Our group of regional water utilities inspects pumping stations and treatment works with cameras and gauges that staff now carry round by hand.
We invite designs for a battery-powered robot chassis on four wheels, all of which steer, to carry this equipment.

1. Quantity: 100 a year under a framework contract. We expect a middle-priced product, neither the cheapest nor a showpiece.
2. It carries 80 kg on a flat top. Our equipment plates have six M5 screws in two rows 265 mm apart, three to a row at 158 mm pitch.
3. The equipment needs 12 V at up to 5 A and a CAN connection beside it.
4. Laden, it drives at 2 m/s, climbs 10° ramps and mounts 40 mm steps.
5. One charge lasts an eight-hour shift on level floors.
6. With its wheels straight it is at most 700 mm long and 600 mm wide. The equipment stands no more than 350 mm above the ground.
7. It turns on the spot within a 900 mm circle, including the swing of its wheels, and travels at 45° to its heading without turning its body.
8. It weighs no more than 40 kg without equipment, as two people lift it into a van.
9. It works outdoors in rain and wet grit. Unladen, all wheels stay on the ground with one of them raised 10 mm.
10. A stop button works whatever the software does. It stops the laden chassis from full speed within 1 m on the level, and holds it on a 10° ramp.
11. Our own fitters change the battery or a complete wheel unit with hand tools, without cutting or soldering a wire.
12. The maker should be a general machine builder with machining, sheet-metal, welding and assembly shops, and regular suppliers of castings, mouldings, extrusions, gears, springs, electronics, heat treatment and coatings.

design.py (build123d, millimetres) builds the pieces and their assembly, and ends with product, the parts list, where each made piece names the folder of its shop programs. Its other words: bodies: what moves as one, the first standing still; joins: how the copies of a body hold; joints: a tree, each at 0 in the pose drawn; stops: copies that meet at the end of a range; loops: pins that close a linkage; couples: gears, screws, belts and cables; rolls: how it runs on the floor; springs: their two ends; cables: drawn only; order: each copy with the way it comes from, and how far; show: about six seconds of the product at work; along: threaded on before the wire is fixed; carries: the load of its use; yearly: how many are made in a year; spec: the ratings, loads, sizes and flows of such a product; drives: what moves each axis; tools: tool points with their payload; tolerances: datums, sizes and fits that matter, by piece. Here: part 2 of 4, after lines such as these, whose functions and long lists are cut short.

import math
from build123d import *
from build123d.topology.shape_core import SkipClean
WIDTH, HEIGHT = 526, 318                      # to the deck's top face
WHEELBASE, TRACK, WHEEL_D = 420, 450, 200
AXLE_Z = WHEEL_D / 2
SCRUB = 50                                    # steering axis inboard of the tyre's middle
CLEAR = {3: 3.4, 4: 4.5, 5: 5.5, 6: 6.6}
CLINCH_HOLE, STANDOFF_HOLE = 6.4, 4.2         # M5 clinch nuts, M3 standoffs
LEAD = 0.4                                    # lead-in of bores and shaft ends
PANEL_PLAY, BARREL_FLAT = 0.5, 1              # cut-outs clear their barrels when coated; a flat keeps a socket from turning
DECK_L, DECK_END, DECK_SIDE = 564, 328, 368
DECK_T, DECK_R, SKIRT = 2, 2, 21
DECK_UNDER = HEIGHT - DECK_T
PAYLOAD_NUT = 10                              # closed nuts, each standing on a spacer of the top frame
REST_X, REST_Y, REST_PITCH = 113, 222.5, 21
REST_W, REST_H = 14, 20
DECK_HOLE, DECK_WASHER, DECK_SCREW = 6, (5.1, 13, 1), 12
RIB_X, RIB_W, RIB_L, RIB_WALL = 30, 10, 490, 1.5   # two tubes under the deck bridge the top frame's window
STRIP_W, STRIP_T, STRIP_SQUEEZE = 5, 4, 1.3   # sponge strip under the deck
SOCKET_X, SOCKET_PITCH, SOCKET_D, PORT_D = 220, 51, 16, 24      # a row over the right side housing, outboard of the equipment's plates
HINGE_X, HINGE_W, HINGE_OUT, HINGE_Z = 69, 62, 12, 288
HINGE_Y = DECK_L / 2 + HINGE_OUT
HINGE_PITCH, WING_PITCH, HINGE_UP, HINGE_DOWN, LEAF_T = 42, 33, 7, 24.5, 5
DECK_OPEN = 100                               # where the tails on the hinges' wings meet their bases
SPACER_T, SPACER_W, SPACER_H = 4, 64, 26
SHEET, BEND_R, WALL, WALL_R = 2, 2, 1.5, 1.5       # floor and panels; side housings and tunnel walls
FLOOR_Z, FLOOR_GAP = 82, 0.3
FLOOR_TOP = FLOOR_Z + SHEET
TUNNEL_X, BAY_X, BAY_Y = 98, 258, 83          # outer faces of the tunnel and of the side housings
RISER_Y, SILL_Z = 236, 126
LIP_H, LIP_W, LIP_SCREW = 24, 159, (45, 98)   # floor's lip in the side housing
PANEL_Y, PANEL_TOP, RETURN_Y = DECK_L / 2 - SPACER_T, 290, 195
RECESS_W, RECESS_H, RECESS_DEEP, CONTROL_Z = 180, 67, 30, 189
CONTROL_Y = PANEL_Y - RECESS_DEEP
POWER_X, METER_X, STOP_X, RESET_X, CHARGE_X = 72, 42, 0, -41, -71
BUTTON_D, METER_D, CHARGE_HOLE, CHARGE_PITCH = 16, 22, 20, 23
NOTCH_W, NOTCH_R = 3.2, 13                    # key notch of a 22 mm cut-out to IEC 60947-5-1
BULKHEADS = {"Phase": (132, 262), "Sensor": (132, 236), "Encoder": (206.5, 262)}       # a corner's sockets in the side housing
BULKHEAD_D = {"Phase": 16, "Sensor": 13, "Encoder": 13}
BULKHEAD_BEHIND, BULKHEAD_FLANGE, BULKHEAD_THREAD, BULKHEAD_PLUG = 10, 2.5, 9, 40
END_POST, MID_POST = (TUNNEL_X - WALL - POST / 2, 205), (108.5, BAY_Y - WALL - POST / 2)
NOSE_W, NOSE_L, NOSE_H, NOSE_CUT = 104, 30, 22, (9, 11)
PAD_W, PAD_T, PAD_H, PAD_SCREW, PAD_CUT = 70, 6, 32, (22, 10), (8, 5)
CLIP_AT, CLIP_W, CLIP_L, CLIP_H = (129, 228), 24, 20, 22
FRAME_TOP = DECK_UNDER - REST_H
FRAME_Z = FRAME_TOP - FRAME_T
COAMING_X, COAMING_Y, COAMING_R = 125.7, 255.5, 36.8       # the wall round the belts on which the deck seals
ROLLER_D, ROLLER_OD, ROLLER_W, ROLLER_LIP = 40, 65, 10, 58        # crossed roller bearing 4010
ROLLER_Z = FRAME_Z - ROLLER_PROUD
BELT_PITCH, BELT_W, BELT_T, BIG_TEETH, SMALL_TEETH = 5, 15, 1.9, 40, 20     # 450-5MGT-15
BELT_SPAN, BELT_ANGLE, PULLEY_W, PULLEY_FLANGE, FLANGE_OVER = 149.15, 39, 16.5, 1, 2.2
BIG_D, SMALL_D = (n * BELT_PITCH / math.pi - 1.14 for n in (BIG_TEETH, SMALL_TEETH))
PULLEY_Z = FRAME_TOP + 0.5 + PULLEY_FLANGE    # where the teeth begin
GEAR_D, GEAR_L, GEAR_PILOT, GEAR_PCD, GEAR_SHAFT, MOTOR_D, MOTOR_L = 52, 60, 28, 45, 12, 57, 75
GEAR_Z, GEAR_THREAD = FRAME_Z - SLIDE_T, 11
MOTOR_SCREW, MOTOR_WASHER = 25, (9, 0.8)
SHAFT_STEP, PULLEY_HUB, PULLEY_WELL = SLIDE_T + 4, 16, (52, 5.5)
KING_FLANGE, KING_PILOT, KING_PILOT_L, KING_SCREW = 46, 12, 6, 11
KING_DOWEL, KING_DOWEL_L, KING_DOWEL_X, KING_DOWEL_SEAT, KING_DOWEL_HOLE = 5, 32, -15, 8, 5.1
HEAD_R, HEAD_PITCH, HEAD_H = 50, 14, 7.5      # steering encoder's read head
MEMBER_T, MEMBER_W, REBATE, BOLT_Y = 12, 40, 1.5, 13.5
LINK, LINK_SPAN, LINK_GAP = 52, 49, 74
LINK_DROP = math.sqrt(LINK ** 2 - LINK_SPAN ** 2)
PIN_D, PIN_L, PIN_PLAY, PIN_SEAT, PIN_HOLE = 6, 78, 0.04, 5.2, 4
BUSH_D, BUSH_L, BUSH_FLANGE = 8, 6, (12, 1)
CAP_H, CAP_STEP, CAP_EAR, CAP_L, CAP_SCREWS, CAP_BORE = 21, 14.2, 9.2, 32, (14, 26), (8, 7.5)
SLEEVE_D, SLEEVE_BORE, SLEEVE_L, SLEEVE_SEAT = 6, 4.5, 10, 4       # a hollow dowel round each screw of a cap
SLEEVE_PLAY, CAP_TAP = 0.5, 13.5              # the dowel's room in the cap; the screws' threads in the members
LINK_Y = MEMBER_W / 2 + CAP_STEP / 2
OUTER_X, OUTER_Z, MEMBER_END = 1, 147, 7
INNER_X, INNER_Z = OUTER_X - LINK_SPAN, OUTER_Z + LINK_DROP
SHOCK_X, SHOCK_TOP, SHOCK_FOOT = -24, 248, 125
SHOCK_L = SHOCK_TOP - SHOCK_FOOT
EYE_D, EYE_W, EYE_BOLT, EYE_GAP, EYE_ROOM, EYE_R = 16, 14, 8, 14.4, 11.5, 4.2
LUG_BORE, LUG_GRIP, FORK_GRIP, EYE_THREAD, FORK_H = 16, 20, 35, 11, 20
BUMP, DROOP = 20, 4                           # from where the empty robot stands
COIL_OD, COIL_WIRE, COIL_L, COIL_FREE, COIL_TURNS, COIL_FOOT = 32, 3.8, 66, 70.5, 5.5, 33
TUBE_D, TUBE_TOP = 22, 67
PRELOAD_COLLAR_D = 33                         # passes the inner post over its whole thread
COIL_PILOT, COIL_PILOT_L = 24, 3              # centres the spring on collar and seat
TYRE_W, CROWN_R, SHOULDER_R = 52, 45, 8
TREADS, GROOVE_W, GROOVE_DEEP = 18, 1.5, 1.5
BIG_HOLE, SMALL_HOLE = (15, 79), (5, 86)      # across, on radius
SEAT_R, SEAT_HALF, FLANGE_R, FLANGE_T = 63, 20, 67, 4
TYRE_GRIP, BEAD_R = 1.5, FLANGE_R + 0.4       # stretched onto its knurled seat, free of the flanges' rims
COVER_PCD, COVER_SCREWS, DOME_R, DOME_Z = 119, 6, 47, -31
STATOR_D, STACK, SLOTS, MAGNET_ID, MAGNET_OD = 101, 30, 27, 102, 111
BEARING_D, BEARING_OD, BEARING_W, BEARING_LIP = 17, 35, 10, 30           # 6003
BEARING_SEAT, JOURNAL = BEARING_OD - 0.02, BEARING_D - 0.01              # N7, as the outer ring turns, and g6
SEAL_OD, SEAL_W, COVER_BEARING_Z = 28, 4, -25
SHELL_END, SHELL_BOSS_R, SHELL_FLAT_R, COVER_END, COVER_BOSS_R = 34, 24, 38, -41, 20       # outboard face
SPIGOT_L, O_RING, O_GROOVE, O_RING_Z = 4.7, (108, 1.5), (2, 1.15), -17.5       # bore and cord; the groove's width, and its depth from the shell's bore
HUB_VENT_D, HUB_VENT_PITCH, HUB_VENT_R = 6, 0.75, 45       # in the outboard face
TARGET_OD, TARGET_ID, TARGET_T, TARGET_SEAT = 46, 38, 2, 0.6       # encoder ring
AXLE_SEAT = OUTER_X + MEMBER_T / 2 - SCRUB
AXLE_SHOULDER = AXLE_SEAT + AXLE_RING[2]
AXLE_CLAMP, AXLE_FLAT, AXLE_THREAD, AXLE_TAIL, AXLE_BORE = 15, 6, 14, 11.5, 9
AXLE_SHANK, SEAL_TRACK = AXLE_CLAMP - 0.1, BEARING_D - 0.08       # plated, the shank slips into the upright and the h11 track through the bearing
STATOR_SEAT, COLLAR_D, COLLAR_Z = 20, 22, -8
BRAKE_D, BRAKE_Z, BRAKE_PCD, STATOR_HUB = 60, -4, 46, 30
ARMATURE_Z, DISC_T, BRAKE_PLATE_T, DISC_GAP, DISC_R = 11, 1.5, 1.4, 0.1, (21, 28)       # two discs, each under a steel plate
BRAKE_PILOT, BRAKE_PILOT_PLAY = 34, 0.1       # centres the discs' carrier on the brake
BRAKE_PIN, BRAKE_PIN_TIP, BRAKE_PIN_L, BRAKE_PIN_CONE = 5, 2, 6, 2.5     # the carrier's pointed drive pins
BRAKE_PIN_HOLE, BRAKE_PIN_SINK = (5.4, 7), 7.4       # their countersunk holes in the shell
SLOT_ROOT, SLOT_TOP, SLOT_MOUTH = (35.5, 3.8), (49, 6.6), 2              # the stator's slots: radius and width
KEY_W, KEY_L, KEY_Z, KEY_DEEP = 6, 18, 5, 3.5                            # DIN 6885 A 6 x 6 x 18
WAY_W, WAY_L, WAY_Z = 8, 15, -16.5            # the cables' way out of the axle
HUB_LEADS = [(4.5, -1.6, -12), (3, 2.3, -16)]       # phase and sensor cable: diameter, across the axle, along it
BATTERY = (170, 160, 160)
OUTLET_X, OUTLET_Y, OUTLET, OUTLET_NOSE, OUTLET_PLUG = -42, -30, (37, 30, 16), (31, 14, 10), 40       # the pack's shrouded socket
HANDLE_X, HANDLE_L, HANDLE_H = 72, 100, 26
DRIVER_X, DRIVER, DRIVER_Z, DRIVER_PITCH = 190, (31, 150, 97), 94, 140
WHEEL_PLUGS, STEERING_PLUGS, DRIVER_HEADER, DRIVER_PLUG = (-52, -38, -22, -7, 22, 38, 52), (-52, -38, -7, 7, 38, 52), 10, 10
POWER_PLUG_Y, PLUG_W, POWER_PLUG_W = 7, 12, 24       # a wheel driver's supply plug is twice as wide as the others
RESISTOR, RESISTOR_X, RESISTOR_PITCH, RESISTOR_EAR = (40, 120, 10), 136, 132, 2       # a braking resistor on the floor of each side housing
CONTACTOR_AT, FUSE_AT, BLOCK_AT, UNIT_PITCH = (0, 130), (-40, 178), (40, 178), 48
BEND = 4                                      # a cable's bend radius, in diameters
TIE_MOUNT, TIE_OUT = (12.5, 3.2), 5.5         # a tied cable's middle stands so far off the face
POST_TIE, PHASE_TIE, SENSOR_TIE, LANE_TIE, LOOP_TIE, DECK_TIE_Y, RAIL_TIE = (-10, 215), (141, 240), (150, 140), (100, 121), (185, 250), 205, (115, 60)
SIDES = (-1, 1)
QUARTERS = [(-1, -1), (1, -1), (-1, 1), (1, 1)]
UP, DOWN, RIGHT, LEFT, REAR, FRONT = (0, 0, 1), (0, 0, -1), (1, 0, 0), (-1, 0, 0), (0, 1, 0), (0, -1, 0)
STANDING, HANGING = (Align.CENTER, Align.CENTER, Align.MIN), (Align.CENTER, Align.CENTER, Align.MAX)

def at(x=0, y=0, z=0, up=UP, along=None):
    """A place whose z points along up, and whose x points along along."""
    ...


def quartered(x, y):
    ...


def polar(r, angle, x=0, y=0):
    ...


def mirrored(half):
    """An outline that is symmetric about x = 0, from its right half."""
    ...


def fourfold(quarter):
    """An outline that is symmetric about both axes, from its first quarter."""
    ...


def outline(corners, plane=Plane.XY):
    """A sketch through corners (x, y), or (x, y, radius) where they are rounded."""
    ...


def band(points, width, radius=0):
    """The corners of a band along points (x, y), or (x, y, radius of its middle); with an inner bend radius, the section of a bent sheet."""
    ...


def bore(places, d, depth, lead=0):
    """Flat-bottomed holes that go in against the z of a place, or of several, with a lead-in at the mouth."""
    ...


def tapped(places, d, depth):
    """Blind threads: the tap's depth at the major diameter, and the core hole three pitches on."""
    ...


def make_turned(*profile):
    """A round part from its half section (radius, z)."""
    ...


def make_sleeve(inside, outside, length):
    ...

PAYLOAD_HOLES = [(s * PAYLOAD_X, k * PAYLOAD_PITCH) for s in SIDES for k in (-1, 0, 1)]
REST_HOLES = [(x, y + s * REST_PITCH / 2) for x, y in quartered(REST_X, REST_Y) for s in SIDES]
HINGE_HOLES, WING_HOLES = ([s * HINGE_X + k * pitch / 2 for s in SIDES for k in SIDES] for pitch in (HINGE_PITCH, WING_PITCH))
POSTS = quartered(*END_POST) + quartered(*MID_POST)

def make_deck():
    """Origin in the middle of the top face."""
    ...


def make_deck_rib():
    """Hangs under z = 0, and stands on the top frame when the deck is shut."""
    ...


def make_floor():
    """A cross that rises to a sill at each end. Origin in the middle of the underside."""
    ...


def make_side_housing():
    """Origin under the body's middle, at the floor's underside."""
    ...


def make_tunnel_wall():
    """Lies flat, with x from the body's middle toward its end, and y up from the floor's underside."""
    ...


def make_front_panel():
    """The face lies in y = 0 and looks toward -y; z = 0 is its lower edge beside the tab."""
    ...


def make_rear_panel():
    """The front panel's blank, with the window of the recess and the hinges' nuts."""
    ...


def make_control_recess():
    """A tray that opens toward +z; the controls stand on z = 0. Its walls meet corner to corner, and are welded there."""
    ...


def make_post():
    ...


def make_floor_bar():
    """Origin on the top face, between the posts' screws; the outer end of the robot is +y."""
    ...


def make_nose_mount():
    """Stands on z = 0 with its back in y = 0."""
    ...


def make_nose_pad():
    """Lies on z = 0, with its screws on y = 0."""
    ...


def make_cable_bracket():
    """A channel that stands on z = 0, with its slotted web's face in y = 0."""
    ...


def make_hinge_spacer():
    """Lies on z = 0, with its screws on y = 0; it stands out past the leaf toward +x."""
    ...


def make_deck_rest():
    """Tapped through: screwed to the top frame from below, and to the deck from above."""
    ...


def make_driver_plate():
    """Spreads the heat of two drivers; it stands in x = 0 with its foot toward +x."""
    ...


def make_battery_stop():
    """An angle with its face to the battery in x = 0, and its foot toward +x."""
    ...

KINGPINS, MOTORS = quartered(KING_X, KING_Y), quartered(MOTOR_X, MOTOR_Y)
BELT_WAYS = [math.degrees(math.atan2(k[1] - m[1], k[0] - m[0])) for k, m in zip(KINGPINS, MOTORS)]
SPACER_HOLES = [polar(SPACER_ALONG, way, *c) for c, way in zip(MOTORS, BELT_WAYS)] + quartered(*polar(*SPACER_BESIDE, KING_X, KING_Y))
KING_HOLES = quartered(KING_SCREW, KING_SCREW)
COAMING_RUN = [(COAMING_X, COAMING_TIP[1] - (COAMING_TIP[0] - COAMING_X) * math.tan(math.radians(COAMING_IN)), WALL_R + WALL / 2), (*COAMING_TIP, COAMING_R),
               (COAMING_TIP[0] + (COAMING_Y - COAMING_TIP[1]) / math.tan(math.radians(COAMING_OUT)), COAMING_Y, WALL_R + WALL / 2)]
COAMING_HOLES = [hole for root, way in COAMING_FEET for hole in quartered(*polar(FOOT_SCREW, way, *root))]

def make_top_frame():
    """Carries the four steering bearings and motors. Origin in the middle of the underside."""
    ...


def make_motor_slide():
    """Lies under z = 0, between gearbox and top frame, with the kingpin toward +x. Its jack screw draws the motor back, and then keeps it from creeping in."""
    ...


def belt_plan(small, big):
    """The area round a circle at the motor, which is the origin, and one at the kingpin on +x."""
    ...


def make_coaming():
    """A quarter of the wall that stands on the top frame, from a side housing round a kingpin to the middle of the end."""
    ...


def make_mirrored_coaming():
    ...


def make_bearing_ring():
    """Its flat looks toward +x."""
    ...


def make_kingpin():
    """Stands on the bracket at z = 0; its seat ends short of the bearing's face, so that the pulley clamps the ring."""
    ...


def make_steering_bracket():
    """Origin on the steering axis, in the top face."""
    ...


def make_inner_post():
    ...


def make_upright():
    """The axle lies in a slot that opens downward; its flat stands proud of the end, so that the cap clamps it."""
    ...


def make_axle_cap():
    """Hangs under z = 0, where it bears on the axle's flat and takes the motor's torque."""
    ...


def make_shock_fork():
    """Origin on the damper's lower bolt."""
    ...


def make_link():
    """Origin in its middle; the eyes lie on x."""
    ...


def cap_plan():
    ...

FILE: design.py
def make_pivot_cap():
    """Sits on a member's edge at z = 0, on two hollow dowels; its ear reaches over the link and holds the pin's end."""
    with BuildPart() as cap:
        extrude(cap_plan(), amount=CAP_H)
        Box(2 * MEMBER_T, 2 * CAP_EAR, CAP_STEP, align=STANDING, mode=Mode.SUBTRACT)
        bore(at(z=CAP_STEP, up=DOWN), PIN_D, PIN_SEAT, 0.3)
        bore(at(z=CAP_H), PIN_HOLE, CAP_H - CAP_STEP)
        with Locations(*[(0, -y, CAP_H) for y in CAP_SCREWS]):
            CounterBoreHole(CLEAR[4] / 2, CAP_BORE[0] / 2, CAP_BORE[1])
        bore([at(0, -y, 0, DOWN) for y in CAP_SCREWS], SLEEVE_D, SLEEVE_L - SLEEVE_SEAT + SLEEVE_PLAY, LEAD)
    return cap.part


PIN_PROFILE = [((PIN_D - PIN_PLAY) / 2, PIN_L / 2 - LEAD), ((PIN_D - PIN_PLAY) / 2 - LEAD, PIN_L / 2)]


def make_pivot_pin():
    """Hardened to 50 HRC: the 26 N m that a 40 mm step puts on a lower eye leave it straight, even without its cap."""
    with BuildPart() as pin:
        half = [*PIN_PROFILE, (0, PIN_L / 2)]
        revolve(outline([*[(r, -z) for r, z in reversed(half)], *half], Plane.XZ), Axis.Z)
    return pin.part


def make_coil_spring():
    with BuildPart() as spring:
        Cylinder(COIL_OD / 2, COIL_L, align=STANDING)
        Hole(COIL_OD / 2 - COIL_WIRE)
    return spring.part


# ================================================================ hub motor
RIM_Z = SEAT_HALF + FLANGE_T
SHELL_OUTSIDE = [(SEAT_R - 1, -SEAT_HALF), (SEAT_R, 1 - SEAT_HALF), (SEAT_R, SEAT_HALF), (FLANGE_R, SEAT_HALF), (FLANGE_R, RIM_Z - 0.5), (FLANGE_R - 0.5, RIM_Z),
                 (SHELL_FLAT_R, RIM_Z), (SHELL_BOSS_R + 6, RIM_Z + 3), (SHELL_BOSS_R, SHELL_END)]
SHELL_INSIDE = [(MAGNET_OD / 2 + 0.5, -SEAT_HALF), (MAGNET_OD / 2, 1.2 - SEAT_HALF), (MAGNET_OD / 2, STACK / 2), (MAGNET_OD / 2 - 2, STACK / 2), (MAGNET_OD / 2 - 2, SEAT_HALF),
                (BEARING_SEAT / 2 + LEAD, SEAT_HALF), (BEARING_SEAT / 2, SEAT_HALF + LEAD), (BEARING_SEAT / 2, SEAT_HALF + BEARING_W + 0.3),
                (BEARING_LIP / 2, SEAT_HALF + BEARING_W + 0.3), (BEARING_LIP / 2, SHELL_END - 2.5)]
SPIGOT_R, SPIGOT_Z, SEAL_Z = MAGNET_OD / 2 - 0.02, SPIGOT_L - SEAT_HALF, COVER_BEARING_Z - BEARING_W - 1 - SEAL_W
COVER_OUTSIDE = [(SPIGOT_R - LEAD, SPIGOT_Z), (SPIGOT_R, SPIGOT_Z - LEAD), (SPIGOT_R, -SEAT_HALF), (FLANGE_R, -SEAT_HALF), (FLANGE_R, 0.5 - RIM_Z), (FLANGE_R - 0.5, -RIM_Z),
                 (DOME_R + 3, -RIM_Z), (DOME_R, DOME_Z), (COVER_BOSS_R + 5, DOME_Z), (COVER_BOSS_R, COVER_END)]
COVER_INSIDE = [(SPIGOT_R - 3, SPIGOT_Z), (SPIGOT_R - 3, -SEAT_HALF), (DOME_R - 2, COVER_BEARING_Z + TARGET_SEAT), (TARGET_OD / 2, COVER_BEARING_Z + TARGET_SEAT), (TARGET_OD / 2, COVER_BEARING_Z),
                (BEARING_SEAT / 2 + LEAD, COVER_BEARING_Z), (BEARING_SEAT / 2, COVER_BEARING_Z - LEAD), (BEARING_SEAT / 2, COVER_BEARING_Z - BEARING_W),
                (SEAL_OD / 2 + LEAD, COVER_BEARING_Z - BEARING_W), (SEAL_OD / 2, COVER_BEARING_Z - BEARING_W - LEAD), (SEAL_OD / 2, SEAL_Z), (11, SEAL_Z), (11, COVER_END)]
COVER_HOLES = [polar(COVER_PCD / 2, 360 * k / COVER_SCREWS) for k in range(COVER_SCREWS)]
BRAKE_HOLES, BRAKE_LEAD = [polar(BRAKE_PCD / 2, 120 * k) for k in range(3)], polar(BRAKE_PCD / 2, 60)
O_GROOVE_R, HUB_VENT_AT = MAGNET_OD / 2 - O_GROOVE[1], polar(HUB_VENT_R, 90)
DISCS = [ARMATURE_Z + DISC_GAP + k * (DISC_T + BRAKE_PLATE_T + 2 * DISC_GAP) for k in (0, 1)]
BRAKE_END, CARRIER_FACE = DISCS[1] + DISC_T + DISC_GAP + BRAKE_PLATE_T, SEAT_HALF - 0.5
AXLE_START, AXLE_NECK, AXLE_END = AXLE_SEAT - MEMBER_T - AXLE_TAIL, AXLE_SEAT - MEMBER_T + 0.5, SEAT_HALF + BEARING_W
AXLE_THREAD_END, TRACK_END = AXLE_NECK - 2, COVER_BEARING_Z - BEARING_W
AXLE_PROFILE = [(AXLE_THREAD / 2 - 1, AXLE_START), (AXLE_THREAD / 2, AXLE_START + 1), (AXLE_THREAD / 2, AXLE_NECK), (AXLE_SHANK / 2, AXLE_NECK),
                (AXLE_SHANK / 2, AXLE_SHOULDER), (JOURNAL / 2 - 0.3, AXLE_SHOULDER), (SEAL_TRACK / 2, AXLE_SHOULDER + 0.8), (SEAL_TRACK / 2, TRACK_END),
                (JOURNAL / 2, TRACK_END), (JOURNAL / 2, COVER_BEARING_Z), (COLLAR_D / 2, COVER_BEARING_Z),
                (COLLAR_D / 2, COLLAR_Z), (STATOR_SEAT / 2, COLLAR_Z), (STATOR_SEAT / 2, SEAT_HALF - LEAD), (STATOR_SEAT / 2 - LEAD, SEAT_HALF),
                (JOURNAL / 2, SEAT_HALF), (JOURNAL / 2, AXLE_END - LEAD), (JOURNAL / 2 - LEAD, AXLE_END)]
AXLE_BORE_END = WAY_Z + WAY_L / 2


def make_hub_shell():
    with BuildPart() as shell:
        revolve(outline([*SHELL_OUTSIDE, (0, SHELL_END), (0, SHELL_INSIDE[-1][1]), *reversed(SHELL_INSIDE)], Plane.XZ), Axis.Z)
        tapped([at(x, y, -SEAT_HALF, DOWN) for x, y in COVER_HOLES], 4, 10)
        bore([at(x, y, SEAT_HALF, DOWN) for x, y in BRAKE_HOLES], *BRAKE_PIN_HOLE, (BRAKE_PIN_SINK - BRAKE_PIN_HOLE[0]) / 2)
        bore(at(*HUB_VENT_AT, RIM_Z), HUB_VENT_D, FLANGE_T)
    return shell.part


def make_hub_cover():
    """An O-ring on its spigot seals the motor; the screws lie outside it."""
    with BuildPart() as cover:
        revolve(outline([*COVER_OUTSIDE, *reversed(COVER_INSIDE)], Plane.XZ), Axis.Z)
        with Locations((0, 0, O_RING_Z - O_GROOVE[0] / 2)):
            add(make_sleeve(2 * O_GROOVE_R, MAGNET_OD, O_GROOVE[0]), mode=Mode.SUBTRACT)
        with Locations(*COVER_HOLES):
            Hole(CLEAR[4] / 2)
    return cover.part


def make_axle():
    """Flat, keyway and cable way all look toward -y. The seal's track is hardened, ground and nickel-plated."""
    with BuildPart() as axle:
        revolve(outline([(0, AXLE_START), *AXLE_PROFILE, (0, AXLE_END)], Plane.XZ), Axis.Z)
        bore(at(z=AXLE_START, up=DOWN), AXLE_BORE, AXLE_BORE_END - AXLE_START, 0.5)
        with Locations((0, -AXLE_FLAT - 2, AXLE_SEAT + 0.5)):
            Box(AXLE_CLAMP, 4, AXLE_SHOULDER - AXLE_START, align=HANGING, mode=Mode.SUBTRACT)
        for z, length, width, floor in ((KEY_Z, KEY_L, KEY_W, STATOR_SEAT / 2 - KEY_DEEP), (WAY_Z, WAY_L, WAY_W, 0)):
            with BuildSketch(Plane.XZ.offset(floor)):
                with Locations((0, z)):
                    SlotOverall(length, width, rotation=90)
            extrude(amount=COLLAR_D, mode=Mode.SUBTRACT)
    return axle.part


def tyre_section(inset=0):
    """The tyre's half section; with an inset, the surface on which the grooves end."""
    half, crown = TYRE_W / 2 - inset, CROWN_R - inset
    edge = WHEEL_D / 2 - CROWN_R + math.sqrt(crown ** 2 - half ** 2)
    bead = [(edge, half), (FLANGE_R + 4, half), (BEAD_R, RIM_Z - inset), (BEAD_R, SEAT_HALF), (SEAT_R - TYRE_GRIP, SEAT_HALF)]
    with BuildSketch(Plane.XZ) as section:
        with BuildLine():
            Polyline(*bead, *[(r, -z) for r, z in reversed(bead)])
            ThreePointArc((edge, -half), (WHEEL_D / 2 - inset, 0), (edge, half))
        make_face()
        fillet(section.vertices().group_by(Axis.X)[-1], SHOULDER_R - inset)
    return section.sketch


# One pitch of the tread on one side of the crown: (along the tread, across it).
TREAD = [[(-8.5, 4), (8.5, 4)],
         [(-19, 17), (-11, 17), (-6.5, 11.5), (6.5, 11.5), (11, 17), (19, 17)],
         *[[(s * 10.5, 7), (s * 13.5, 11.5), (s * 19, 11.5)] for s in SIDES],
         *[[(s * 13.5, 4.5), (s * 19, 4.5)] for s in SIDES],
         *[[(along, 16.5), (along, 22)] for along in (-4, 0, 4)]]


def tyre_segment(groove_w=GROOVE_W):
    """One pitch of the tyre about +x, with its tread and its holes from side to side."""
    pitch = 360 / TREADS
    with BuildPart() as grooves:
        with BuildSketch(Plane.YZ.offset(WHEEL_D / 2 - 15)):
            add([outline(band([(along, s * across) for along, across in groove], groove_w)) for groove in TREAD for s in SIDES])
        extrude(amount=20)
        revolve(tyre_section(GROOVE_DEEP).rotate(Axis.Z, -pitch), Axis.Z, 2 * pitch, mode=Mode.SUBTRACT)
    with BuildPart() as segment:
        revolve(tyre_section().rotate(Axis.Z, -pitch / 2), Axis.Z, pitch)
        add(grooves.part, mode=Mode.SUBTRACT)
        with Locations((BIG_HOLE[1], 0)):
            Hole(BIG_HOLE[0] / 2)
        with Locations(*[polar(SMALL_HOLE[1], s * pitch / 2) for s in SIDES]):
            Hole(SMALL_HOLE[0] / 2)
    return segment.part.solid()


def round_pattern(segment, count):
    """Copies of a segment about z, joined at their cut faces."""
    with SkipClean():
        return segment.fuse(*[segment.rotate(Axis.Z, 360 * k / TREADS) for k in range(1, count)], glue=True)


def make_tyre():
    return Part(round_pattern(tyre_segment(), TREADS).solids())


# ================================================================ bought parts
def socket(z, across, depth):
    with BuildSketch(Plane.XY.offset(z)) as key:
        RegularPolygon(across / 2, 6, major_radius=False)
    extrude(key.sketch, amount=-depth, mode=Mode.SUBTRACT)


def make_cap_screw(d, length):
    """ISO 4762."""
    head, key = {3: (5.5, 2.5), 4: (7, 3), 5: (8.5, 4), 6: (10, 5), 10: (16, 8)}[d]
    with BuildPart() as screw:
        add(make_turned((0, -length), (d / 2, -length), (d / 2, 0), (head / 2, 0), (head / 2, 0.9 * d), (head / 2 - 0.1 * d, d), (0, d)))
        socket(d, key, 0.55 * d)
    return screw.part


def make_motor_screw():
    """ISO 4762 M4 with a captive washer, whose underside lies in z = 0."""
    across, thick = MOTOR_WASHER
    with BuildPart() as screw:
        Cylinder(across / 2, thick, align=STANDING)
        with Locations((0, 0, thick)):
            add(make_cap_screw(4, MOTOR_SCREW))
    return screw.part


def make_set_screw(d, length):
    """ISO 4026."""
    with BuildPart() as screw:
        add(make_turned((0, -length), (0.38 * d, -length), (d / 2, 0.12 * d - length), (d / 2, 0), (0, 0)))
        socket(0, d / 2, d / 2)
    return screw.part


def make_button_screw(d, length):
    """ISO 7380."""
    head, key = {3: (5.7, 2), 4: (7.6, 2.5), 5: (9.5, 3), 6: (10.5, 4)}[d]
    with BuildPart() as screw:
        add(make_turned((0, -length), (d / 2, -length), (d / 2, 0), (head / 2, 0), (head / 2, 0.1 * d), (0.38 * head, 0.38 * d), (0.22 * head, 0.55 * d), (0, 0.55 * d)))
        socket(0.55 * d, key, 0.35 * d)
    return screw.part


def make_hinge_screw(length):
    """ISO 10642 M5."""
    with BuildPart() as screw:
        add(make_turned((0, -length), (2.5, -length), (2.5, -3.1), (5.6, 0), (0, 0)))
        socket(0, 3, 2)
    return screw.part


def make_shoulder_screw(length):
    """ISO 7379: 8 mm shoulder, M6 thread."""
    r, tip = EYE_BOLT / 2 - 0.015, -length - EYE_THREAD
    with BuildPart() as screw:
        add(make_turned((0, tip), (2.3, tip), (3, tip + 0.7), (3, -length), (r, -length), (r, 0), (6.5, 0), (6.5, 5), (6, 5.5), (0, 5.5)))
        socket(5.5, 4, 3.3)
    return screw.part


def make_nut(d, across, height, collar=0):
    with BuildPart() as nut:
        with BuildSketch():
            RegularPolygon(across / 2, 6, major_radius=False)
        extrude(amount=height)
        Cylinder(0.47 * across, height + collar, align=STANDING)
        Hole(d / 2)
    return nut.part


def make_clinch_nut():
    return make_turned((2.5, -0.9), (CLINCH_HOLE / 2, -0.9), (CLINCH_HOLE / 2, 0), (4.35, 0), (4.35, 2), (2.5, 2))


def make_payload_nut():
    """A clinch nut with a closed end."""
    return make_turned((2.5, -1.4), (CLINCH_HOLE / 2, -1.4), (CLINCH_HOLE / 2, 0), (4.35, 0), (4.35, PAYLOAD_NUT), (0, PAYLOAD_NUT), (0, PAYLOAD_NUT - 1.5), (2.5, PAYLOAD_NUT - 1.5))


def make_deck_spacer(length):
    """Hexagon spacer with a stud."""
    with BuildPart() as spacer:
        with BuildSketch():
            RegularPolygon(5, 6, major_radius=False)
        extrude(amount=length)
        Cylinder(3, 10, align=HANGING)
    return spacer.part


def make_deck_seal():
    """Hangs under z = 0, over the coamings and the side housings' walls; drawn at its free thickness."""
    x, y = BAY_X - WALL, BAY_Y - WALL / 2
    corners = band([(x, 0), (x, y), (COAMING_X, y), COAMING_RUN[0][:2], COAMING_RUN[1], COAMING_RUN[2][:2], (0, COAMING_Y)], STRIP_W)
    half = len(corners) // 2
    with BuildPart() as seal:
        extrude(outline(fourfold(corners[1:half - 1])), amount=-STRIP_T)
        extrude(outline(fourfold(corners[-2:half:-1])), amount=-STRIP_T, mode=Mode.SUBTRACT)
    return seal.part


def make_dowel(d, length):
    """ISO 2338."""
    return make_turned((0, 0), (0.4 * d, 0), (d / 2, 0.1 * d), (d / 2, length - 0.1 * d), (0.4 * d, length), (0, length))


def make_cap_dowel():
    """A light slotted spring pin, a little larger than its holes."""
    r = SLEEVE_D / 2 + 0.02
    with BuildPart() as dowel:
        add(make_turned((SLEEVE_BORE / 2, 0), (r - 0.3, 0), (r, 0.7), (r, SLEEVE_L - 0.7), (r - 0.3, SLEEVE_L), (SLEEVE_BORE / 2, SLEEVE_L)))
        Box(0.4, SLEEVE_D, SLEEVE_L, align=(Align.CENTER, Align.MIN, Align.MIN), mode=Mode.SUBTRACT)
    return dowel.part


def make_link_bush():
    """Its flange lies on z = 0."""
    (flange, thick), r = BUSH_FLANGE, BUSH_D / 2 + 0.015
    return make_turned((PIN_D / 2, thick - BUSH_L), (r, thick - BUSH_L), (r, 0), (flange / 2, 0), (flange / 2, thick), (PIN_D / 2, thick))


def make_key():
    with BuildPart() as key:
        with BuildSketch(Plane.XZ):
            SlotOverall(KEY_L, KEY_W, rotation=90)
        extrude(amount=KEY_W)
    return key.part


def stator_slots(inset=0):
    (root, narrow), (top, wide) = SLOT_ROOT, SLOT_TOP
    slot = outline(mirrored([(narrow / 2 - inset, root + inset), (wide / 2 - inset, top - inset)]))
    return [(Rot(0, 0, 360 * k / SLOTS - 90) * slot).face() for k in range(SLOTS)]


def make_stator():
    """Laminated core on a web with a keyed hub; the brake lies in its hollow."""
    seat, yoke = STATOR_SEAT / 2 - 0.02, BRAKE_D / 2 + 1
    with BuildPart() as stator:
        add(make_turned((seat, COLLAR_Z), (yoke, COLLAR_Z), (yoke, -STACK / 2), (STATOR_D / 2, -STACK / 2), (STATOR_D / 2, STACK / 2), (yoke, STACK / 2),
                        (yoke, BRAKE_Z), (STATOR_HUB / 2, BRAKE_Z), (STATOR_HUB / 2, 14), (seat, 14)))
        extrude(stator_slots(), amount=STACK / 2, both=True, mode=Mode.SUBTRACT)
        with PolarLocations(STATOR_D / 2, SLOTS):
            Box(4, SLOT_MOUTH, STACK, mode=Mode.SUBTRACT)
        with Locations((0, -STATOR_SEAT / 2)):
            Box(KEY_W, 5.6, STACK, mode=Mode.SUBTRACT)
        with Locations(*BRAKE_HOLES, BRAKE_LEAD):
            Hole(CLEAR[4] / 2)
    return stator.part


def make_brake():
    """Magnet, springs and armature, with the pilot for the discs' carrier; its rim holds a steel plate over each disc."""
    r, hub, pilot = BRAKE_D / 2, STATOR_HUB / 2 + 0.2, BRAKE_PILOT / 2
    with BuildPart() as brake:
        add(make_turned((hub, BRAKE_Z), (r, BRAKE_Z), (r, BRAKE_END), (r - 1.5, BRAKE_END), (r - 1.5, ARMATURE_Z), (pilot, ARMATURE_Z), (pilot, BRAKE_END), (hub, BRAKE_END)))
        with Locations(*[(0, 0, z + DISC_T + DISC_GAP) for z in DISCS]):
            add(make_sleeve(2 * DISC_R[0], BRAKE_D, BRAKE_PLATE_T))
        bore([at(x, y, BRAKE_Z, DOWN) for x, y in BRAKE_HOLES], 4, 10)
    return brake.part


def make_brake_disc():
    """Two friction discs on a carrier, which runs on the brake's pilot; its pointed pins find their holes from 2.7 mm off."""
    inside, neck, flange = (BRAKE_PILOT + BRAKE_PILOT_PLAY) / 2, DISC_R[0] - 0.5, (BRAKE_PCD + BRAKE_PIN) / 2 + 1
    with BuildPart() as disc:
        add(make_turned((inside, DISCS[0]), (neck, DISCS[0]), (neck, BRAKE_END + 0.5), (flange, BRAKE_END + 0.5), (flange, CARRIER_FACE), (inside, CARRIER_FACE)))
        with Locations(*[(0, 0, z) for z in DISCS]):
            add(make_sleeve(2 * neck, 2 * DISC_R[1], DISC_T))
        with Locations(*[(x, y, CARRIER_FACE) for x, y in BRAKE_HOLES]):
            add(make_turned((0, 0), (BRAKE_PIN / 2, 0), (BRAKE_PIN / 2, BRAKE_PIN_L - BRAKE_PIN_CONE), (BRAKE_PIN_TIP / 2, BRAKE_PIN_L), (0, BRAKE_PIN_L)))
    return disc.part


def make_winding():
    """The coils' envelope, with a thermistor tied into their inboard end."""
    with BuildPart() as winding:
        for z in (STACK / 2, -STACK / 2 - 3.5):
            with Locations((0, 0, z)):
                add(make_sleeve(70, 98, 3.5))
        extrude(stator_slots(0.1), amount=STACK / 2, both=True)
        with Locations((0, 45, -STACK / 2 - 3.5)):
            Box(8, 3, 1.2, align=HANGING)
    return winding.part


def make_sensor_board():
    """A round board with the encoder chip, on the winding's inboard end."""
    with BuildPart() as board:
        Cylinder(42, 1.6, align=HANGING)
        Hole(17)
        with Locations(*BRAKE_HOLES):       # for the brake's screws
            Hole(4.5)
        with Locations((0, 21, -1.6)):
            Box(5, 5, 1.5, align=HANGING)
    return board.part


def make_shaft_seal():
    """As moulded: both lips and the rubber jacket are squeezed by axle and cover. Grease lies between the lips."""
    lip, rim = BEARING_D / 2 - 0.3, SEAL_OD / 2 + 0.1
    return make_turned((lip, 2.4), (9.4, 1), (lip + 0.15, 0.4), (lip + 0.15, 0), (rim, 0), (rim, SEAL_W), (13, SEAL_W), (13, 1), (10.5, 1), (9.5, 3.2), (lip, 3.2))


def make_o_ring():
    with BuildPart() as ring:
        Torus(sum(O_RING) / 2, O_RING[1] / 2)
    return ring.part


def make_hub_vent():
    with BuildPart() as vent:
        with BuildSketch():
            RegularPolygon(5, 6, major_radius=False)
        extrude(amount=3.5)
        Cylinder(HUB_VENT_D / 2, FLANGE_T, align=HANGING)
    return vent.part


def make_potting():
    """Fills the axle's bore and cable way round the two cables."""
    with BuildPart() as potting:
        with Locations((0, 0, AXLE_START)):
            Cylinder(AXLE_BORE / 2 - 0.02, AXLE_BORE_END - AXLE_START - 0.02, align=STANDING)
        with BuildSketch(Plane.XZ):
            with Locations((0, WAY_Z)):
                SlotOverall(WAY_L - 0.1, WAY_W - 0.04, rotation=90)
        extrude(amount=COLLAR_D / 2 - 1)
        for d, x, z in HUB_LEADS:
            bend = BEND * d
            with BuildSketch(Plane.XY.offset(z - bend)) as lead:
                with Locations((x, 0)):
                    Circle(d / 2)
            revolve(lead.sketch, Axis((0, -bend, z - bend), RIGHT), 90, mode=Mode.SUBTRACT)
            extrude(lead.sketch, amount=AXLE_START, mode=Mode.SUBTRACT)
    return potting.part


def make_tie_mount():
    with BuildPart() as mount:
        Box(TIE_MOUNT[0], TIE_MOUNT[0], 1, align=STANDING)
        Box(8, 8, TIE_MOUNT[1], align=STANDING)
        with Locations((0, 0, 1)):
            Box(3, 8, 1.2, align=STANDING, mode=Mode.SUBTRACT)
    return mount.part

def make_damper():
    """Tube and lower eye; the eye's axis is y, through the origin."""
    with BuildPart() as damper:
        Cylinder(EYE_D / 2, EYE_W, rotation=(90, 0, 0))
        Box(10, EYE_W, 14, align=STANDING)
        add(make_turned((0, 13), (TUBE_D / 2, 13), (TUBE_D / 2, TUBE_TOP), (4.05, TUBE_TOP), (4.05, TUBE_TOP - 6), (8, TUBE_TOP - 6), (8, 22), (0, 22)))
        bore(at(0, EYE_W / 2, 0, REAR), EYE_BOLT, EYE_W)
    return damper.part


def make_damper_rod():
    """Piston, rod, buffer, spring seat and upper eye, from the same origin as the tube."""
    piston, buffer, seat = TUBE_TOP - 6 - DROOP, TUBE_TOP + BUMP, COIL_FOOT + COIL_L
    with BuildPart() as rod:
        add(make_turned((0, piston - 12), (7.95, piston - 12), (7.95, piston), (4, piston), (4, buffer), (9, buffer), (11, seat - COIL_PILOT_L), (COIL_PILOT / 2, seat - COIL_PILOT_L),
                        (COIL_PILOT / 2, seat), (COIL_OD / 2, seat), (COIL_OD / 2, seat + 3), (7, seat + 7), (6, SHOCK_L - 5), (0, SHOCK_L - 5)))
        with Locations((0, 0, SHOCK_L)):
            Cylinder(EYE_D / 2, EYE_W, rotation=(90, 0, 0))
        bore(at(0, EYE_W / 2, SHOCK_L, REAR), EYE_BOLT, EYE_W)
    return rod.part


def make_preload_collar():
    with BuildPart() as collar:
        Cylinder(PRELOAD_COLLAR_D / 2, 6, align=HANGING)
        Cylinder(COIL_PILOT / 2, COIL_PILOT_L, align=STANDING)
        Hole(TUBE_D / 2)
        with PolarLocations(PRELOAD_COLLAR_D / 2, 12):
            Box(3, 3, 6, align=HANGING, mode=Mode.SUBTRACT)
    return collar.part


def make_gearmotor():
    """Hangs under its flange at z = 0."""
    pilot, foot = GEAR_PILOT / 2 - 0.05, -GEAR_L - MOTOR_L
    with BuildPart() as motor:
        add(make_turned((0, foot), (MOTOR_D / 2 - 2, foot), (MOTOR_D / 2, foot + 2), (MOTOR_D / 2, -GEAR_L), (GEAR_D / 2, -GEAR_L), (GEAR_D / 2, 0), (pilot, 0), (pilot, 2),
                        (GEAR_SHAFT / 2 + 0.03, 2), (GEAR_SHAFT / 2 + 0.03, -21), (10, -21), (10, -25), (0, -25)))
        for k in range(4):
            bore(at(*polar(GEAR_PCD / 2, 90 * k)), 4, GEAR_THREAD)
    return motor.part


def make_gearmotor_shaft():
    top = PULLEY_Z + PULLEY_W - GEAR_Z
    with BuildPart() as shaft:
        add(make_turned((0, -24.95), (9.95, -24.95), (9.95, -21.05), (GEAR_SHAFT / 2, -21.05), (GEAR_SHAFT / 2, top), (0, top)))
        with Locations((GEAR_SHAFT / 2, 0, SHAFT_STEP)):
            Box(2, GEAR_SHAFT, top, align=STANDING, mode=Mode.SUBTRACT)
    return shaft.part


def pulley_teeth(d, teeth):
    """5MGT."""
    with BuildSketch() as rim:
        Circle(d / 2)
        with PolarLocations(d / 2 - 0.6, teeth):
            Circle(1.55, mode=Mode.SUBTRACT)
    return rim.sketch


def make_kingpin_pulley():
    """A flange under the teeth carries the belt; the hub clamps the bearing's inner ring."""
    hub = PULLEY_Z - ROLLER_Z - ROLLER_W
    with BuildPart() as pulley:
        extrude(pulley_teeth(BIG_D, BIG_TEETH), amount=PULLEY_W)
        Cylinder(BIG_D / 2 + FLANGE_OVER, PULLEY_FLANGE, align=HANGING)
        Cylinder(KING_FLANGE / 2 + 1, hub, align=HANGING)
        bore(at(z=PULLEY_W), *PULLEY_WELL)
        Hole(KING_PILOT / 2)
        with Locations(*KING_HOLES):
            Hole(CLEAR[5] / 2)
        with Locations((KING_DOWEL_X, 0)):
            Hole(KING_DOWEL_HOLE / 2)
    return pulley.part


def make_motor_pulley():
    """With a D bore, two flanges and a set screw between them; its hub stands on the end of the shaft's flat."""
    hub = PULLEY_Z - GEAR_Z - SHAFT_STEP
    with BuildPart() as pulley:
        extrude(pulley_teeth(SMALL_D, SMALL_TEETH), amount=PULLEY_W)
        with Locations((0, 0, -PULLEY_FLANGE), (0, 0, PULLEY_W)):
            Cylinder(SMALL_D / 2 + FLANGE_OVER, PULLEY_FLANGE, align=STANDING)
        Cylinder(PULLEY_HUB / 2, hub, align=HANGING)
        with BuildSketch():
            Circle(GEAR_SHAFT / 2)
            with Locations((GEAR_SHAFT / 2, 0)):
                Rectangle(2, GEAR_SHAFT, mode=Mode.SUBTRACT)
        extrude(amount=PULLEY_W + PULLEY_FLANGE, both=True, mode=Mode.SUBTRACT)
        bore(at(SMALL_D / 2, 0, PULLEY_W / 2, RIGHT), 4, (SMALL_D - GEAR_SHAFT) / 2 + 1)
    return pulley.part


def make_belt():
    with BuildPart() as belt:       # its back, without the teeth
        extrude(belt_plan(SMALL_D / 2 + BELT_T, BIG_D / 2 + BELT_T), amount=BELT_W)
        extrude(belt_plan(SMALL_D / 2, BIG_D / 2), amount=BELT_W, mode=Mode.SUBTRACT)
    return belt.part


def make_read_head():
    """Hangs under the frame at z = 0; its nose points along +y to the magnet ring."""
    with BuildPart() as head:
        Box(22, 14, HEAD_H, align=HANGING)
        with Locations((0, 13, -HEAD_H)):
            Box(10, 18, 3, align=STANDING)
        with GridLocations(HEAD_PITCH, 0, 2, 1):
            Hole(CLEAR[3] / 2)
    return head.part


def hinge_leaf(z0, z1, pitch, screws):
    """A leaf on the face y = -HINGE_OUT, with two countersunk holes."""
    with Locations((0, LEAF_T / 2 - HINGE_OUT, z0)):
        Box(HINGE_W, LEAF_T, z1 - z0, align=STANDING)
    for s in SIDES:
        bore(at(s * pitch / 2, LEAF_T - HINGE_OUT, screws, REAR), CLEAR[5], LEAF_T, 5.6 - CLEAR[5] / 2)


def make_hinge_base():
    """The hinge's axis is x."""
    with BuildPart() as base:
        Cylinder(6.5, 45, rotation=(0, 90, 0))
        extrude(outline([(-8, -3), (-8, -16), (3, -5), (0, 0)], Plane.YZ), amount=22.5, both=True)
        hinge_leaf(-32, -2, HINGE_PITCH, -HINGE_DOWN)
        bore(at(HINGE_W / 2, 0, 0, RIGHT), 6, HINGE_W)
    return base.part


def make_hinge_wing():
    """A tail on each knuckle meets the base's leaf when the deck is open."""
    face = LEAF_T - HINGE_OUT
    tail = [tuple(Vector(corner).rotate(Axis.Z, DECK_OPEN))[:2] for corner in ((face, -3), (face, -9), (face + 3, -9), (3, -5), (0, 0))]
    with BuildPart() as wing:
        with GridLocations(53.6, 0, 2, 1):
            Cylinder(6.5, 8.4, rotation=(0, 90, 0))
        for s in SIDES:
            for web in ([(-8, 1), (0, 0), (2, 6), (-8, 2 * HINGE_UP)], tail):
                extrude(outline(web, Plane.YZ.offset(s * 26.8)), amount=4.2, both=True)
        bore(at(HINGE_W / 2, 0, 0, RIGHT), 6.06, HINGE_W)
        hinge_leaf(0, 2 * HINGE_UP, WING_PITCH, HINGE_UP)
    return wing.part


def make_panel_part(d, behind, *front):
    """A button, display or socket: a threaded barrel through its hole, and the half section before the panel."""
    return make_turned((0, -behind), (d / 2, -behind), (d / 2, 0), *front)


def make_keyed_control(behind, *front):
    """A 22 mm control with its key toward +y."""
    with BuildPart() as control_body:
        add(make_panel_part(METER_D, behind, *front))
        with Locations((0, METER_D / 2)):
            Box(NOTCH_W - 0.4, 2 * NOTCH_R - METER_D - 1, SHEET - 0.2, align=HANGING)
    return control_body.part


def make_panel_socket(d, behind, *front):
    """A socket with a flat toward +x of its barrel."""
    with BuildPart() as socket_body:
        add(make_panel_part(d, behind, *front))
        with Locations((d / 2, 0)):
            Box(2 * BARREL_FLAT, d, behind, align=HANGING, mode=Mode.SUBTRACT)
    return socket_body.part


def make_bulkhead_socket(name):
    r, tip = BULKHEAD_D[name] / 2, BULKHEAD_FLANGE + BULKHEAD_THREAD
    return make_panel_socket(2 * r, BULKHEAD_BEHIND, (r + 3, 0), (r + 3, BULKHEAD_FLANGE), (r, BULKHEAD_FLANGE), (r, tip), (0, tip))


def make_bulkhead_plug(name):
    """Coupling ring, grip and gland."""
    r, gland = BULKHEAD_D[name] / 2, BULKHEAD_PLUG - 10
    return make_turned((r, 0), (r + 2.9, 0), (r + 2.9, 12), (r + 1, 12), (r + 1, gland), (r, gland), (r - 1, BULKHEAD_PLUG), (0, BULKHEAD_PLUG), (0, BULKHEAD_THREAD), (r, BULKHEAD_THREAD))


def make_stop_guard():
    """A collar with a tab that stands out under the button."""
    with BuildPart() as guard:
        add(make_turned((METER_D / 2, 0), (16, 0), (16, 10), (14, 16), (METER_D / 2, 16)))
        with BuildSketch(Plane.XY.offset(5)):
            with Locations((0, -17)):
                RectangleRounded(8, 8, 2)
        extrude(amount=17)
    return guard.part


def make_charge_socket():
    with BuildPart() as inlet:
        with BuildSketch():
            RectangleRounded(30, 30, 3)
            with GridLocations(CHARGE_PITCH, CHARGE_PITCH, 2, 2):
                Circle(CLEAR[3] / 2, mode=Mode.SUBTRACT)
        extrude(amount=2.5)
        add(make_turned((0, -14), (9.8, -14), (9.8, 0), (11, 0), (11, 16), (8, 16), (8, 6), (0, 6)))
    return inlet.part


def make_charge_cap():
    """A raised disc on its face, a pull tab below and its strap above."""
    with BuildPart() as cap:
        add(make_turned((11, 8), (13, 8), (13, 22), (12, 23), (9, 23), (8.5, 23.6), (0, 23.6), (0, 16), (11, 16)))
        with Locations((0, 14, 13)):
            Box(8, 4, 10)
        extrude(outline(mirrored([(2.5, -18, 3), (10.5, -7)]), Plane.XY.offset(19)), amount=3)
    return cap.part


def make_data_port():
    with BuildPart() as port:
        add(make_panel_socket(PORT_D, 22, (17, 0), (17, 1.5), (14, 1.5), (14, 5), (10.5, 5), (10.5, 13), (8.5, 13), (8.5, 4), (0, 4)))
        with Locations((0, 0, 1.5)):
            add(make_nut(22, 29, 3.5))
    return port.part


def make_port_shield():
    """The bright shell of the RJ45 jack, which stands in the port's mouth."""
    with BuildPart() as shield:
        Box(14, 9, 8, align=STANDING)
        with Locations((0, 0, 1)):
            Box(12, 7, 7, align=STANDING, mode=Mode.SUBTRACT)
            Box(4, 5, 7, align=(Align.CENTER, Align.MAX, Align.MIN), mode=Mode.SUBTRACT)
    return shield.part


def make_port_cap():
    """A rubber cap that stands open on its tether, toward +x of the port."""
    lid = at(59, 0, 10, (-0.34, 0, 0.94))
    with BuildPart() as cap:
        with Locations((0, 0, 5)):
            add(make_sleeve(20.8, 27, 1.5))
        extrude(outline(band([(12.5, 5.7), (26, 6), (42, 3), (52, 2), (63, 5)], 1.5), Plane.XZ), amount=3, both=True)
        with BuildSketch(Plane(lid)):
            RegularPolygon(12, 6, major_radius=False)
            Circle(13.2, mode=Mode.INTERSECT)
        extrude(amount=7)
        with Locations(lid):
            add(make_turned((0, -7), (4, -7), (4, 0), (10.5, 0), (10.5, 7), (13.5, 7), (13.5, 8.5), (0, 8.5)))       # the tether's stud, and a round lip
        bore(lid * Pos(0, 0, 8.5), 22, 6.5)
    return cap.part


def outlet_nose(play, mode):
    """The plug's nose and its latch, in the socket whose mouth lies in y = 0."""
    wide, long, high = OUTLET_NOSE
    with Locations((0, -long / 2, OUTLET[2] / 2)):
        Box(wide + play, long, high + play, mode=mode)
    with Locations((0, 3 - long, (OUTLET[2] + high) / 2)):
        Box(8 + play, 2 + play, 1.2 + play, mode=mode)


def make_battery():
    """With two carrying handles; its poles lie shrouded in a keyed socket beside the strap."""
    top = BATTERY[2]
    with BuildPart() as outlet:
        Box(*OUTLET, align=(Align.CENTER, Align.MAX, Align.MIN))
        outlet_nose(0.1, Mode.SUBTRACT)
    with BuildPart() as battery:
        with BuildSketch():
            RectangleRounded(*BATTERY[:2], 4)
        extrude(amount=top)
        with Locations((OUTLET_X, OUTLET_Y, top)):
            add(outlet.part)
        for s in SIDES:
            handle = band(mirrored([(HANDLE_L / 2, top), (HANDLE_L / 2, top + HANDLE_H)]), 4, 8)
            extrude(outline(handle, Plane.YZ.offset(s * HANDLE_X)), amount=7, both=True)
    return battery.part


def make_battery_plug():
    with BuildPart() as plug_body:
        with Locations((0, 0, 0.5)):
            Box(OUTLET[0], OUTLET_PLUG, OUTLET[2] - 1, align=(Align.CENTER, Align.MIN, Align.MIN))
        outlet_nose(0, Mode.ADD)
    return plug_body.part


def make_driver(plugs, *power):
    """Its base lies in x = 0; a row of coded sockets stands on top."""
    thick, long, high = DRIVER
    with BuildPart() as driver:
        Box(3, long, high, align=(Align.MIN, Align.CENTER, Align.MIN))
        Box(thick, long - 22, high, align=(Align.MIN, Align.CENTER, Align.MIN))
        for y, wide in [(y, PLUG_W) for y in plugs] + [(y, POWER_PLUG_W) for y in power]:
            with Locations((thick / 2, y, high + DRIVER_HEADER)):
                Box(wide, PLUG_W + 1, DRIVER_HEADER, align=HANGING)
                Box(wide - 3, PLUG_W - 2, 7, align=HANGING, mode=Mode.SUBTRACT)
        for s in SIDES:
            bore(at(3, s * DRIVER_PITCH / 2, high / 2, RIGHT), CLEAR[4], 3)
    return driver.part


def make_driver_plug(wide):
    with BuildPart() as plug_body:
        Box(wide, PLUG_W, DRIVER_PLUG, align=STANDING)
        Box(wide - 3, PLUG_W - 2, 7, align=HANGING)
    return plug_body.part


def make_braking_resistor():
    """A flat aluminium case with an ear at each end."""
    with BuildPart() as resistor:
        Box(*RESISTOR, align=STANDING)
        Box(RESISTOR[0], RESISTOR_PITCH + 12, RESISTOR_EAR, align=STANDING)
        with GridLocations(0, RESISTOR_PITCH, 1, 2):
            Hole(CLEAR[4] / 2)
    return resistor.part


def make_floor_unit(length, width, height, tower=0):
    """A converter, contactor or holder with two M4 threads in its base; a contactor has a round tower."""
    with BuildPart() as unit:
        with BuildSketch():
            RectangleRounded(length, width, 3)
        extrude(amount=height)
        if tower:
            Cylinder(width / 2, tower, align=STANDING)
        for s in SIDES:
            bore(at(s * UNIT_PITCH / 2, up=DOWN), 4, 8)
    return unit.part


# ================================================================ places
CORNERS = [Location((x, y, 0), (0, 0, 0 if x > 0 else 180)) for x, y in KINGPINS]
HALVES = [Location((0, 0, 0), (0, 0, turn)) for turn in (180, 0)]
DRIVES = [Location((x, y, 0), (0, 0, way)) for (x, y), way in zip(MOTORS, BELT_WAYS)]
HUB, SHOCK = at(SCRUB, 0, AXLE_Z, RIGHT), at(SHOCK_X, 0, SHOCK_FOOT)
PIVOTS = [(x, z + k * LINK_GAP) for x, z in ((INNER_X, INNER_Z), (OUTER_X, OUTER_Z)) for k in (0, 1)]
LINKS = [at((INNER_X + OUTER_X) / 2, s * LINK_Y, (INNER_Z + OUTER_Z) / 2 + k * LINK_GAP, REAR, (LINK_SPAN, 0, -LINK_DROP)) for k in (0, 1) for s in SIDES]
CAPS = [at(x, s * MEMBER_W / 2, z, (0, s, 0), (s if k % 2 == 0 else -s, 0, 0)) for k, (x, z) in enumerate(PIVOTS) for s in SIDES]
EYES = [(SHOCK_TOP, LUG_GRIP), (SHOCK_FOOT, FORK_GRIP)]
TIES = [*[at(x + sx * (INNER_X - MEMBER_T / 2), y + sy * POST_TIE[0], POST_TIE[1], (-sx, 0, 0)) for (x, y), (sx, sy) in zip(KINGPINS, QUARTERS)],
        *[at(sx * x, sy * y, z, (way * sx, 0, 0)) for x, (y, z), way in ((TUNNEL_X, PHASE_TIE, 1), (TUNNEL_X, SENSOR_TIE, 1), (TUNNEL_X - WALL, LANE_TIE, -1)) for sx, sy in QUARTERS],
        at(TUNNEL_X - WALL, *LOOP_TIE, LEFT), at(0, DECK_TIE_Y, DECK_UNDER, DOWN), at(*RAIL_TIE, DECK_UNDER, DOWN)]
DRIVERS = [[half * at(DRIVER_X + s * SHEET / 2, 0, DRIVER_Z, along=(s, 0, 0)) for half in HALVES] for s in SIDES]       # wheel drivers, steering drivers


def corners(*places):
    return [corner * place for corner in CORNERS for place in places]


def hubs(*heights):
    return corners(*[HUB * Pos(0, 0, z) for z in heights])


def bolts(k):
    """The damper's upper (0) or lower (1) bolt in each corner; the heads look to the front."""
    return [at(x + sx * SHOCK_X, y - EYES[k][1] / 2, EYES[k][0], FRONT) for (x, y), (sx, _) in zip(KINGPINS, QUARTERS)]


def bulkheads(name, out=0):
    x, z = BULKHEADS[name]
    return [at(sx * x, sy * (BAY_Y + out), z, (0, sy, 0), (sx, 0, 0)) for sx, sy in QUARTERS]


def driver_plugs(k, plugs):
    return [driver * Pos(DRIVER[0] / 2, y, DRIVER[2] + DRIVER_HEADER) for driver in DRIVERS[k] for y in plugs]


def control(x, out=0, up=0):
    return at(x, CONTROL_Y + out, CONTROL_Z + up, REAR, LEFT)


def behind(x, up=0):
    return at(x, CONTROL_Y - SHEET, CONTROL_Z + up, FRONT)


STOP_BUTTONS = [control(STOP_X), at(STOP_X, -PANEL_Y, CONTROL_Z, FRONT)]       # in the recess, and on the front panel


if __name__ == "__main__":
    m6_short, m6_long, m6_bar, m5_button = make_cap_screw(6, 20), make_cap_screw(6, 25), make_button_screw(6, 25), make_button_screw(5, 12)
    m5_short, m3_button, clinch, lock_nut = make_button_screw(5, 8), make_button_screw(3, 8), make_clinch_nut(), make_nut(6, 10, 5.2, 1.8)
    button = make_panel_part(BUTTON_D, 24, (9.5, 0), (9.5, 1), (8, 2), (6.5, 2), (6.5, 1.5), (0, 1.5))
    m4_button, m4_lock_nut, driver_plug, slide = make_button_screw(4, 12), make_nut(4, 7, 3.2, 1.8), make_driver_plug(PLUG_W), make_motor_slide()
    housing, wall, rib, coaming, mirrored_coaming, chock = make_side_housing(), make_tunnel_wall(), make_deck_rib(), make_coaming(), make_mirrored_coaming(), make_battery_stop()
    post, bar, nose, pad, clip = make_post(), make_floor_bar(), make_nose_mount(), make_nose_pad(), make_cable_bracket()
    spacer, rest, plate, ring, kingpin = make_hinge_spacer(), make_deck_rest(), make_driver_plate(), make_bearing_ring(), make_kingpin()
    bracket, inner_post, upright, axle_cap, fork = make_steering_bracket(), make_inner_post(), make_upright(), make_axle_cap(), make_shock_fork()
    link, cap, pin, spring = make_link(), make_pivot_cap(), make_pivot_pin(), make_coil_spring()
    hub_shell, hub_cover, axle, tyre = make_hub_shell(), make_hub_cover(), make_axle(), make_tyre()

    def each(places, piece):
        return [place * piece for place in places]

    assembly = Compound(children=[
        at(z=FLOOR_Z) * make_floor(),  # Floor-1
        at(z=FRAME_Z) * make_top_frame(),  # Top frame-1
        at(0, -PANEL_Y, SILL_Z) * make_front_panel(),  # Front panel-1
        at(0, PANEL_Y, SILL_Z, along=LEFT) * make_rear_panel(),  # Rear panel-1
        at(0, CONTROL_Y, CONTROL_Z, REAR) * make_control_recess(),  # Control recess-1
        at(z=HEIGHT) * make_deck(),  # Deck-1
        *[at(s * RIB_X, 0, DECK_UNDER) * rib for s in SIDES],  # Deck rib
        at(z=DECK_UNDER) * make_deck_seal(),  # Deck seal-1
        *[half * at(z=FRAME_TOP) * coaming for half in HALVES],  # Coaming
        *[half * at(z=FRAME_TOP) * mirrored_coaming for half in HALVES],  # Mirrored coaming
        *[at(x, y, FRAME_TOP + WALL) * m3_button for x, y in COAMING_HOLES],  # Coaming screw
        *[half * at(z=FLOOR_Z) * housing for half in HALVES],  # Side housing
        *[at(sx * (TUNNEL_X - WALL / 2), 0, FLOOR_Z, (sy, 0, 0), (0, sy, 0)) * wall for sx, sy in QUARTERS],  # Tunnel wall
        *[at(x, y, FLOOR_TOP, along=RIGHT if k < 4 else REAR) * post for k, (x, y) in enumerate(POSTS)],  # Post
        *[half * at(0, END_POST[1], FLOOR_Z) * bar for half in HALVES],  # Floor bar
        *[half * at(0, RISER_Y, FLOOR_Z) * nose for half in HALVES],  # Nose mount
        *[half * at(0, RISER_Y + NOSE_L, FLOOR_Z + PAD_SCREW[1], REAR, LEFT) * pad for half in HALVES],  # Nose pad
        *[at(x, y, FLOOR_Z, along=RIGHT if y > 0 else LEFT) * clip for x, y in quartered(*CLIP_AT)],  # Cable bracket
        *[at(x, y, FRAME_TOP, along=REAR) * rest for x, y in quartered(REST_X, REST_Y)],  # Deck rest
        at(-HINGE_X, PANEL_Y + SPACER_T, HINGE_Z - HINGE_DOWN, FRONT) * spacer,  # Hinge spacer-1
        at(HINGE_X, PANEL_Y, HINGE_Z - HINGE_DOWN, REAR, LEFT) * spacer,  # Hinge spacer-2
        *each([at(s * HINGE_X, HINGE_Y, HINGE_Z) for s in SIDES], make_hinge_base()),  # Hinge base
        *each([at(s * HINGE_X, HINGE_Y, HINGE_Z) for s in SIDES], make_hinge_wing()),  # Hinge wing
        *each([at(s * (HINGE_X + HINGE_W / 2), HINGE_Y, HINGE_Z, (s, 0, 0)) for s in SIDES], make_turned((0, -HINGE_W - 3), (3, -HINGE_W - 3), (3, 0.1), (4.5, 0.1), (4, 2), (0, 2))),  # Hinge pin
        *each([at(s * (HINGE_X - HINGE_W / 2 - 0.1), HINGE_Y, HINGE_Z, (-s, 0, 0)) for s in SIDES], make_nut(6, 9, 2.5)),  # Hinge nut
        *each([at(x, DECK_L / 2 + LEAF_T, HINGE_Z - HINGE_DOWN, REAR) for x in HINGE_HOLES], make_hinge_screw(16)),  # Hinge base screw
        *each([at(x, DECK_L / 2 + LEAF_T, HINGE_Z + HINGE_UP, REAR) for x in WING_HOLES], make_hinge_screw(10)),  # Hinge wing screw
        *each([at(x, y, FRAME_Z, DOWN) for x, y in REST_HOLES], make_button_screw(5, 20)),  # Deck rest screw, thread lock
        *each([at(x, y, HEIGHT) for x, y in REST_HOLES], make_sleeve(*DECK_WASHER)),  # Deck washer
        *each([at(x, y, HEIGHT + DECK_WASHER[2]) for x, y in REST_HOLES], make_button_screw(5, DECK_SCREW)),  # Deck screw
        *each([at(x, y, FRAME_TOP) for x, y in SPACER_HOLES], make_deck_spacer(REST_H)),  # Deck spacer, thread lock
        *each([at(x, y, FRAME_TOP) for x, y in PAYLOAD_HOLES], make_deck_spacer(REST_H - PAYLOAD_NUT)),  # Payload spacer, thread lock
        *each([at(x, y, DECK_UNDER, DOWN) for x, y in PAYLOAD_HOLES], make_payload_nut()),  # Payload nut
        *[at(x, DECK_L / 2 - DECK_T, HINGE_Z + HINGE_UP, FRONT) * clinch for x in WING_HOLES],  # Skirt nut
        *[at(x, PANEL_Y - SHEET, HINGE_Z - HINGE_DOWN, FRONT) * clinch for x in HINGE_HOLES],  # Panel nut
        *[at(x, y, LIP_SCREW[1], LEFT if x > 0 else RIGHT) * clinch for x, y in quartered(BAY_X - WALL - SHEET, LIP_SCREW[0])],  # Lip nut
